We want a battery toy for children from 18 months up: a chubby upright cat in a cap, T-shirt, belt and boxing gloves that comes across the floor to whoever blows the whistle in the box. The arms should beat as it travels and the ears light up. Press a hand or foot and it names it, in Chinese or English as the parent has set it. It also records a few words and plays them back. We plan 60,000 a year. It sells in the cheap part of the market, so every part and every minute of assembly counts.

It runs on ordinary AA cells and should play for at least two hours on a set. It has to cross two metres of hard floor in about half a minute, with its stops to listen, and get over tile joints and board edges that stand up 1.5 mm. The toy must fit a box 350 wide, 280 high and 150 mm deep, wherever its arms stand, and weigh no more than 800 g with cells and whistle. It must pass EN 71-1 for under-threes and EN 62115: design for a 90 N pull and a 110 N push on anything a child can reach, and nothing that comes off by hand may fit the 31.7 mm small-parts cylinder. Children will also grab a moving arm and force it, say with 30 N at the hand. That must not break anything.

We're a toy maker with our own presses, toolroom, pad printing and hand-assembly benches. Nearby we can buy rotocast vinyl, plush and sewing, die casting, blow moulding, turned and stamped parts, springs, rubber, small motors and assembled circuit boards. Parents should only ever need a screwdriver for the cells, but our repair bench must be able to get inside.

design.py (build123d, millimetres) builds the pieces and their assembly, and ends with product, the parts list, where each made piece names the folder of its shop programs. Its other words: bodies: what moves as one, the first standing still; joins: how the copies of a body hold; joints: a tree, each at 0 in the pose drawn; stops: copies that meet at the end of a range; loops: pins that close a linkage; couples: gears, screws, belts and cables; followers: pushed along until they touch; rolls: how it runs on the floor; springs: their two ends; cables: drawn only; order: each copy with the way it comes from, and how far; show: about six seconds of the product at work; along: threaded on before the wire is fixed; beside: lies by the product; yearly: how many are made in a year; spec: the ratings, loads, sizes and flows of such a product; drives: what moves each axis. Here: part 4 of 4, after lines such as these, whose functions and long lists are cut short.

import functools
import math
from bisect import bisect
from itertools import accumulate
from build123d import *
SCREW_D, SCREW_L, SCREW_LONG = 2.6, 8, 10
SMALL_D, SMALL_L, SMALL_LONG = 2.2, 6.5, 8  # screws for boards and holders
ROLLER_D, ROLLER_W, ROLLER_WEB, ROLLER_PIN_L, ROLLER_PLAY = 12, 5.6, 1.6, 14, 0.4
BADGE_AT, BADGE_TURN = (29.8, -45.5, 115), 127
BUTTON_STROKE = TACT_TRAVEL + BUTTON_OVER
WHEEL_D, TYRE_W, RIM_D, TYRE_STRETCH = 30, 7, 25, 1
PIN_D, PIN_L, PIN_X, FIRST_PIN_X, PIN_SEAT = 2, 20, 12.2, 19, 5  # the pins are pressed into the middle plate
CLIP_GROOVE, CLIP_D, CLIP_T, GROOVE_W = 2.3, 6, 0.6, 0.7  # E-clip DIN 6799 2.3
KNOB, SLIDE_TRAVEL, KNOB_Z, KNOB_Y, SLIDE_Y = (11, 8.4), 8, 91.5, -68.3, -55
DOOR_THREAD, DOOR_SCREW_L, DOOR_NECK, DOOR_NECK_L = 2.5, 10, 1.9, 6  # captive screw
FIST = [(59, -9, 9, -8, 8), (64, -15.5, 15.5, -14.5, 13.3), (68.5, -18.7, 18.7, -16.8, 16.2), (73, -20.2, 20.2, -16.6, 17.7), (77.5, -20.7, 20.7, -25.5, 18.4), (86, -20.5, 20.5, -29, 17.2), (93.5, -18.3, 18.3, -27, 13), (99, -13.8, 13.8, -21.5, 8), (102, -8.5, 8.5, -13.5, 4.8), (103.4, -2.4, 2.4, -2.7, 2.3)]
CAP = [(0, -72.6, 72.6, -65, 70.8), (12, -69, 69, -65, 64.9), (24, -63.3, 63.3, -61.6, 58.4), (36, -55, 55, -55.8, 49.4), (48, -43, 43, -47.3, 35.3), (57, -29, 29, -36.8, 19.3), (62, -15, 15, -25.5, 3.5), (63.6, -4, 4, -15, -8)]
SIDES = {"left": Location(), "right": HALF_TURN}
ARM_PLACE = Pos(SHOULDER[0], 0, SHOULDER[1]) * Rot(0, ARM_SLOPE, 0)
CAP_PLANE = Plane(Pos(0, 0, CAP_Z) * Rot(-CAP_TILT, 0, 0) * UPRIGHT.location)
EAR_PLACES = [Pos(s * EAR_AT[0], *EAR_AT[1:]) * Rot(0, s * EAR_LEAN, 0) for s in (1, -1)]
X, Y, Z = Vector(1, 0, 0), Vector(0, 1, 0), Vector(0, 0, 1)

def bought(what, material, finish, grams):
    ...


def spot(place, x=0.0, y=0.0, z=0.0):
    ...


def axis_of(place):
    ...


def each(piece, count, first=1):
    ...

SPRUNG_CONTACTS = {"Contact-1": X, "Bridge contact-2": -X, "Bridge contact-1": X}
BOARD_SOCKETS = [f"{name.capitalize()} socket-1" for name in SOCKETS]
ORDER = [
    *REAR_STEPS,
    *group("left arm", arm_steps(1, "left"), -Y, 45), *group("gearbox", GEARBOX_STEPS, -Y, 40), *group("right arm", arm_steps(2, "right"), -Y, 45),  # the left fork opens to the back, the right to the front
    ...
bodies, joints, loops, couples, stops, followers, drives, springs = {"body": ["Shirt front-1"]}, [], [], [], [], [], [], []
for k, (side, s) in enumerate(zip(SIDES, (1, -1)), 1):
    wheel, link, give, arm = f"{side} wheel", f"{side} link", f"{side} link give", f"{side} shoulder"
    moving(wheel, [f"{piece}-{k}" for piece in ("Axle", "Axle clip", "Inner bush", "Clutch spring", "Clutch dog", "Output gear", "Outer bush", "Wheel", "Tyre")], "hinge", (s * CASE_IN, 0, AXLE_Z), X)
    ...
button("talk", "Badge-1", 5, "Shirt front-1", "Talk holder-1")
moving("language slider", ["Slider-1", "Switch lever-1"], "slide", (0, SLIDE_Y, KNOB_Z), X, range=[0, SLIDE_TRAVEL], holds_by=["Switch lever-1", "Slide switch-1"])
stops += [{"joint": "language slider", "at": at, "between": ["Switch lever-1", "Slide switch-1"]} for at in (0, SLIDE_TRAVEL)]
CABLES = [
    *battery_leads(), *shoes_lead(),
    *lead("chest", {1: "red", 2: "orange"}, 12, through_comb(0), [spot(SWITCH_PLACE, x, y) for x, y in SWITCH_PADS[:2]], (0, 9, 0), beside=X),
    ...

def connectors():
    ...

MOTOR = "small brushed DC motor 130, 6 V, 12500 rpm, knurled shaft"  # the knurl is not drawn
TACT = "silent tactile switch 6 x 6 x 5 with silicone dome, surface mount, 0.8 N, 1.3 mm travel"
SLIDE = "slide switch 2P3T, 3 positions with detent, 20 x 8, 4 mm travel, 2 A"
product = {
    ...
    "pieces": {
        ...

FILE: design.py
        "Motor": bought(MOTOR, "steel", "zinc steel", 16.6), "Motor shaft": bought(MOTOR, "steel", "steel", 0.27),
        "Gear pin": {"bought": f"ISO2338 {PIN_D}x{PIN_L}"}, "Roller pin": {"bought": f"ISO2338 {PIN_D}x{ROLLER_PIN_L}"}, "Axle clip": {"bought": f"DIN6799 {CLIP_GROOVE}"},
        "Cable tie": bought("nylon cable tie, 2.5 wide, closed round two cores", "pa66", "natural white nylon", 0.3),
        "Tact switch": bought(TACT, "pa6", "black plastic", 0.25), "Tact plunger": bought(TACT, "pom", "grey plastic", 0.034),
        "Slide switch": bought(SLIDE, "zinc steel", "zinc steel", 2), "Switch lever": bought(SLIDE, "pom", "black plastic", 0.1),
        "Speaker": bought("film-cone speaker, 28 across, 5 deep, 8 ohm, 0.5 W", "zinc steel", "blackened steel", 5.5),
        "Microphone": bought("electret microphone, 6 across, 2.7 high, -42 dB", "aluminium", "aluminium", 0.25),
        "Ear lamp": {"bought": "LED 5"}, "Cell": {"bought": "CELL AA", "grams": 23},
        **dict(connectors()),
        "Screw": {"bought": f"TAPPING {SCREW_D}x{SCREW_L}"}, "Small screw": {"bought": f"TAPPING {SMALL_D}x{SMALL_L}"}, "Long small screw": {"bought": f"TAPPING {SMALL_D}x{SMALL_LONG}"},
        "Case screw": {"bought": f"TAPPING {SCREW_D}x{SCREW_LONG}"}, "Door nut": {"bought": f"ISO4032 M{DOOR_THREAD}"}, "Keeper washer": {"bought": f"ISO7089 M{DOOR_THREAD}"},
        "Door screw": {**bought(f"captive pan head screw M{DOOR_THREAD} x {DOOR_SCREW_L}, cross recess, waisted to {DOOR_NECK}", "steel", "zinc steel", 0.5),
                       "threads": [{"male": True, "d": DOOR_THREAD, "pitch": 0.45, "from": [0, 0, -DOOR_NECK_L], "to": [0, 0, -DOOR_SCREW_L]}]},
        "Door clip": {"bought": f"DIN6799 {DOOR_NECK}"},
    },
    "bodies": bodies,
    "joins": [
        *([f"{a}-{k}", f"{b}-{k}", "press"] for k in (1, 2) for a, b in (("Pinion", "Motor shaft"), ("Inner bush", "Axle"), ("Clutch dog", "Axle"), ("Outer bush", "Axle"), ("Wheel", "Axle"), ("Tyre", "Wheel"))),
        *([pin, "Middle plate-1", "press"] for pin in each("Gear pin", 6)),
        *([f"{clip}-{k}", f"{shaft}-{k}", "snap"] for k in (1, 2) for clip, shaft in (("Axle clip", "Axle"), ("Door clip", "Door screw"))),
        *([f"Ear lens-{k}", f"Ear-{k}", "glue"] for k in (1, 2)), *([f"Ear-{k}", "Cap-1", "glue"] for k in (1, 2)),
        *([f"Microphone-{k}", f"Microphone sleeve-{k}", "press"] for k in (1, 2, 3)),
        *([f"Microphone sleeve-{k}", shell, "press"] for k, shell in enumerate(("Nose-1", "Head rear-1", "Head rear-1"), 1)),
        *([f"Tact switch-{k}", copy, "solder"] for k, copy in enumerate([*each("Button board", 4), "Talk board-1"], 1)),
        *([socket, "Main board-1", "solder"] for socket in BOARD_SOCKETS), ["Shoes socket-2", "Sole board-1", "solder"],
        *([socket.replace("socket", "plug"), socket, "press"] for socket in [*BOARD_SOCKETS, "Shoes socket-2"]),
        *([plate, "Shirt rear-1", "stake"] for plate in each("Contact", 2) + each("Bridge contact", 2)),  # their tabs are folded over
        *([f"Cell spring-{k}", plate, "solder"] for k, plate in enumerate(SPRUNG_CONTACTS, 1)),
        ["Slide switch-1", "Switch board-1", "solder"], ["Slider-1", "Switch lever-1", "press"], ["Speaker gasket-1", "Speaker-1", "glue"],
        ["Whistle left-1", "Whistle right-1", "weld"],  # ultrasonic; the ridge that melts into the seam is not drawn
    ],
    "joints": joints, "loops": loops, "couples": couples, "stops": stops, "followers": followers, "springs": springs, "drives": drives,
    "rolls": {"along": -Y, "wheels": [[f"{side} {joint}", f"{piece}-{k + more}"] for joint, piece, more in (("wheel", "Tyre", 0), ("heel roller", "Roller", 2), ("toe roller", "Roller", 0)) for k, side in enumerate(SIDES, 1)]},
    # Rails: three AA cells give 4.5 V, 0.5 A in use, through a resettable fuse (holds 0.75 A, trips at 1.5 A) and the belt switch, for the motor driver and the
    # speaker amplifier. Behind a filter, a regulator gives 2.8 V, 35 mA for controller, memory and lamps; two more filters feed the microphones' amplifiers and their bias.
    # Each motor (0.15 A rolling, 0.4 A as its clutch slips) hangs on one bridge of a DRV8833, by a red and a blue core through the notches in the gear case.
    # The driver holds a jammed motor to 0.43 A, 1.1 W; the controller reads that current, and switches off after half a second.
    # Glove, shoe and talk buttons each ground an input of the controller, by two cores through the arm, the hips' floor or the chest.
    # The belt switch has four cores: its off position cuts the cells from everything, and its last grounds the language input.
    # Three microphones go to their amplifiers, and two ear lamps to outputs of the controller, by two cores each through the neck.
    # The speaker hangs on its amplifier by two cores. There are no brakes and no encoders.
    # Only the chest's harness and the shoes' lead have slack, to be plugged in with the front of the shirt, or the sole, lying beside the toy.
    # Each soldered end has a dab of hot glue; slack and glue are not drawn, and the plugs are listed with the board that takes them
    "cables": CABLES,
    "order": ORDER,
    "beside": ["Whistle left-1", "Whistle right-1"],
    "show": [
        {"move": {"language slider": SLIDE_TRAVEL}, "seconds": 0.6},
        {"move": {"left glove button": BUTTON_STROKE, "right shoe button": BUTTON_STROKE}, "seconds": 0.3},
        {"move": {"left glove button": 0, "right shoe button": 0}, "seconds": 0.3},
        {"light": True, "seconds": 0.5},
        {"move": {"roll": 4 * math.pi * WHEEL_D, "left link give": 0, "right link give": 0}, "seconds": 4.4, "steady": True},
    ],
    "spec": {
        "size": [285, None, None], "volts": 4.5,
        "grams": 625,
        "loads": [  # the toy standard's pull of 90 N and push of 110 N, and a child's hand that forces an arm to its stop
            {"on": "Glove palm left-1", "newtons": 90, "way": Plane(ARM_PLACE).x_dir, "at": spot(ARM_PLACE, FIST[-1][0])},
            {"on": "Ear-1", "newtons": 90, "way": axis_of(EAR_PLACES[0]), "at": spot(EAR_PLACES[0], 0, 6, 10)},
            {"joint": "left shoulder", "newtons": 30},
            {"on": "Cap-1", "newtons": 110, "way": -Z, "at": spot(CAP_PLANE.location, CAP[-1][0])},
            {"on": "Badge-1", "newtons": 110, "way": Y, "at": BADGE_AT},
        ],
    },
}
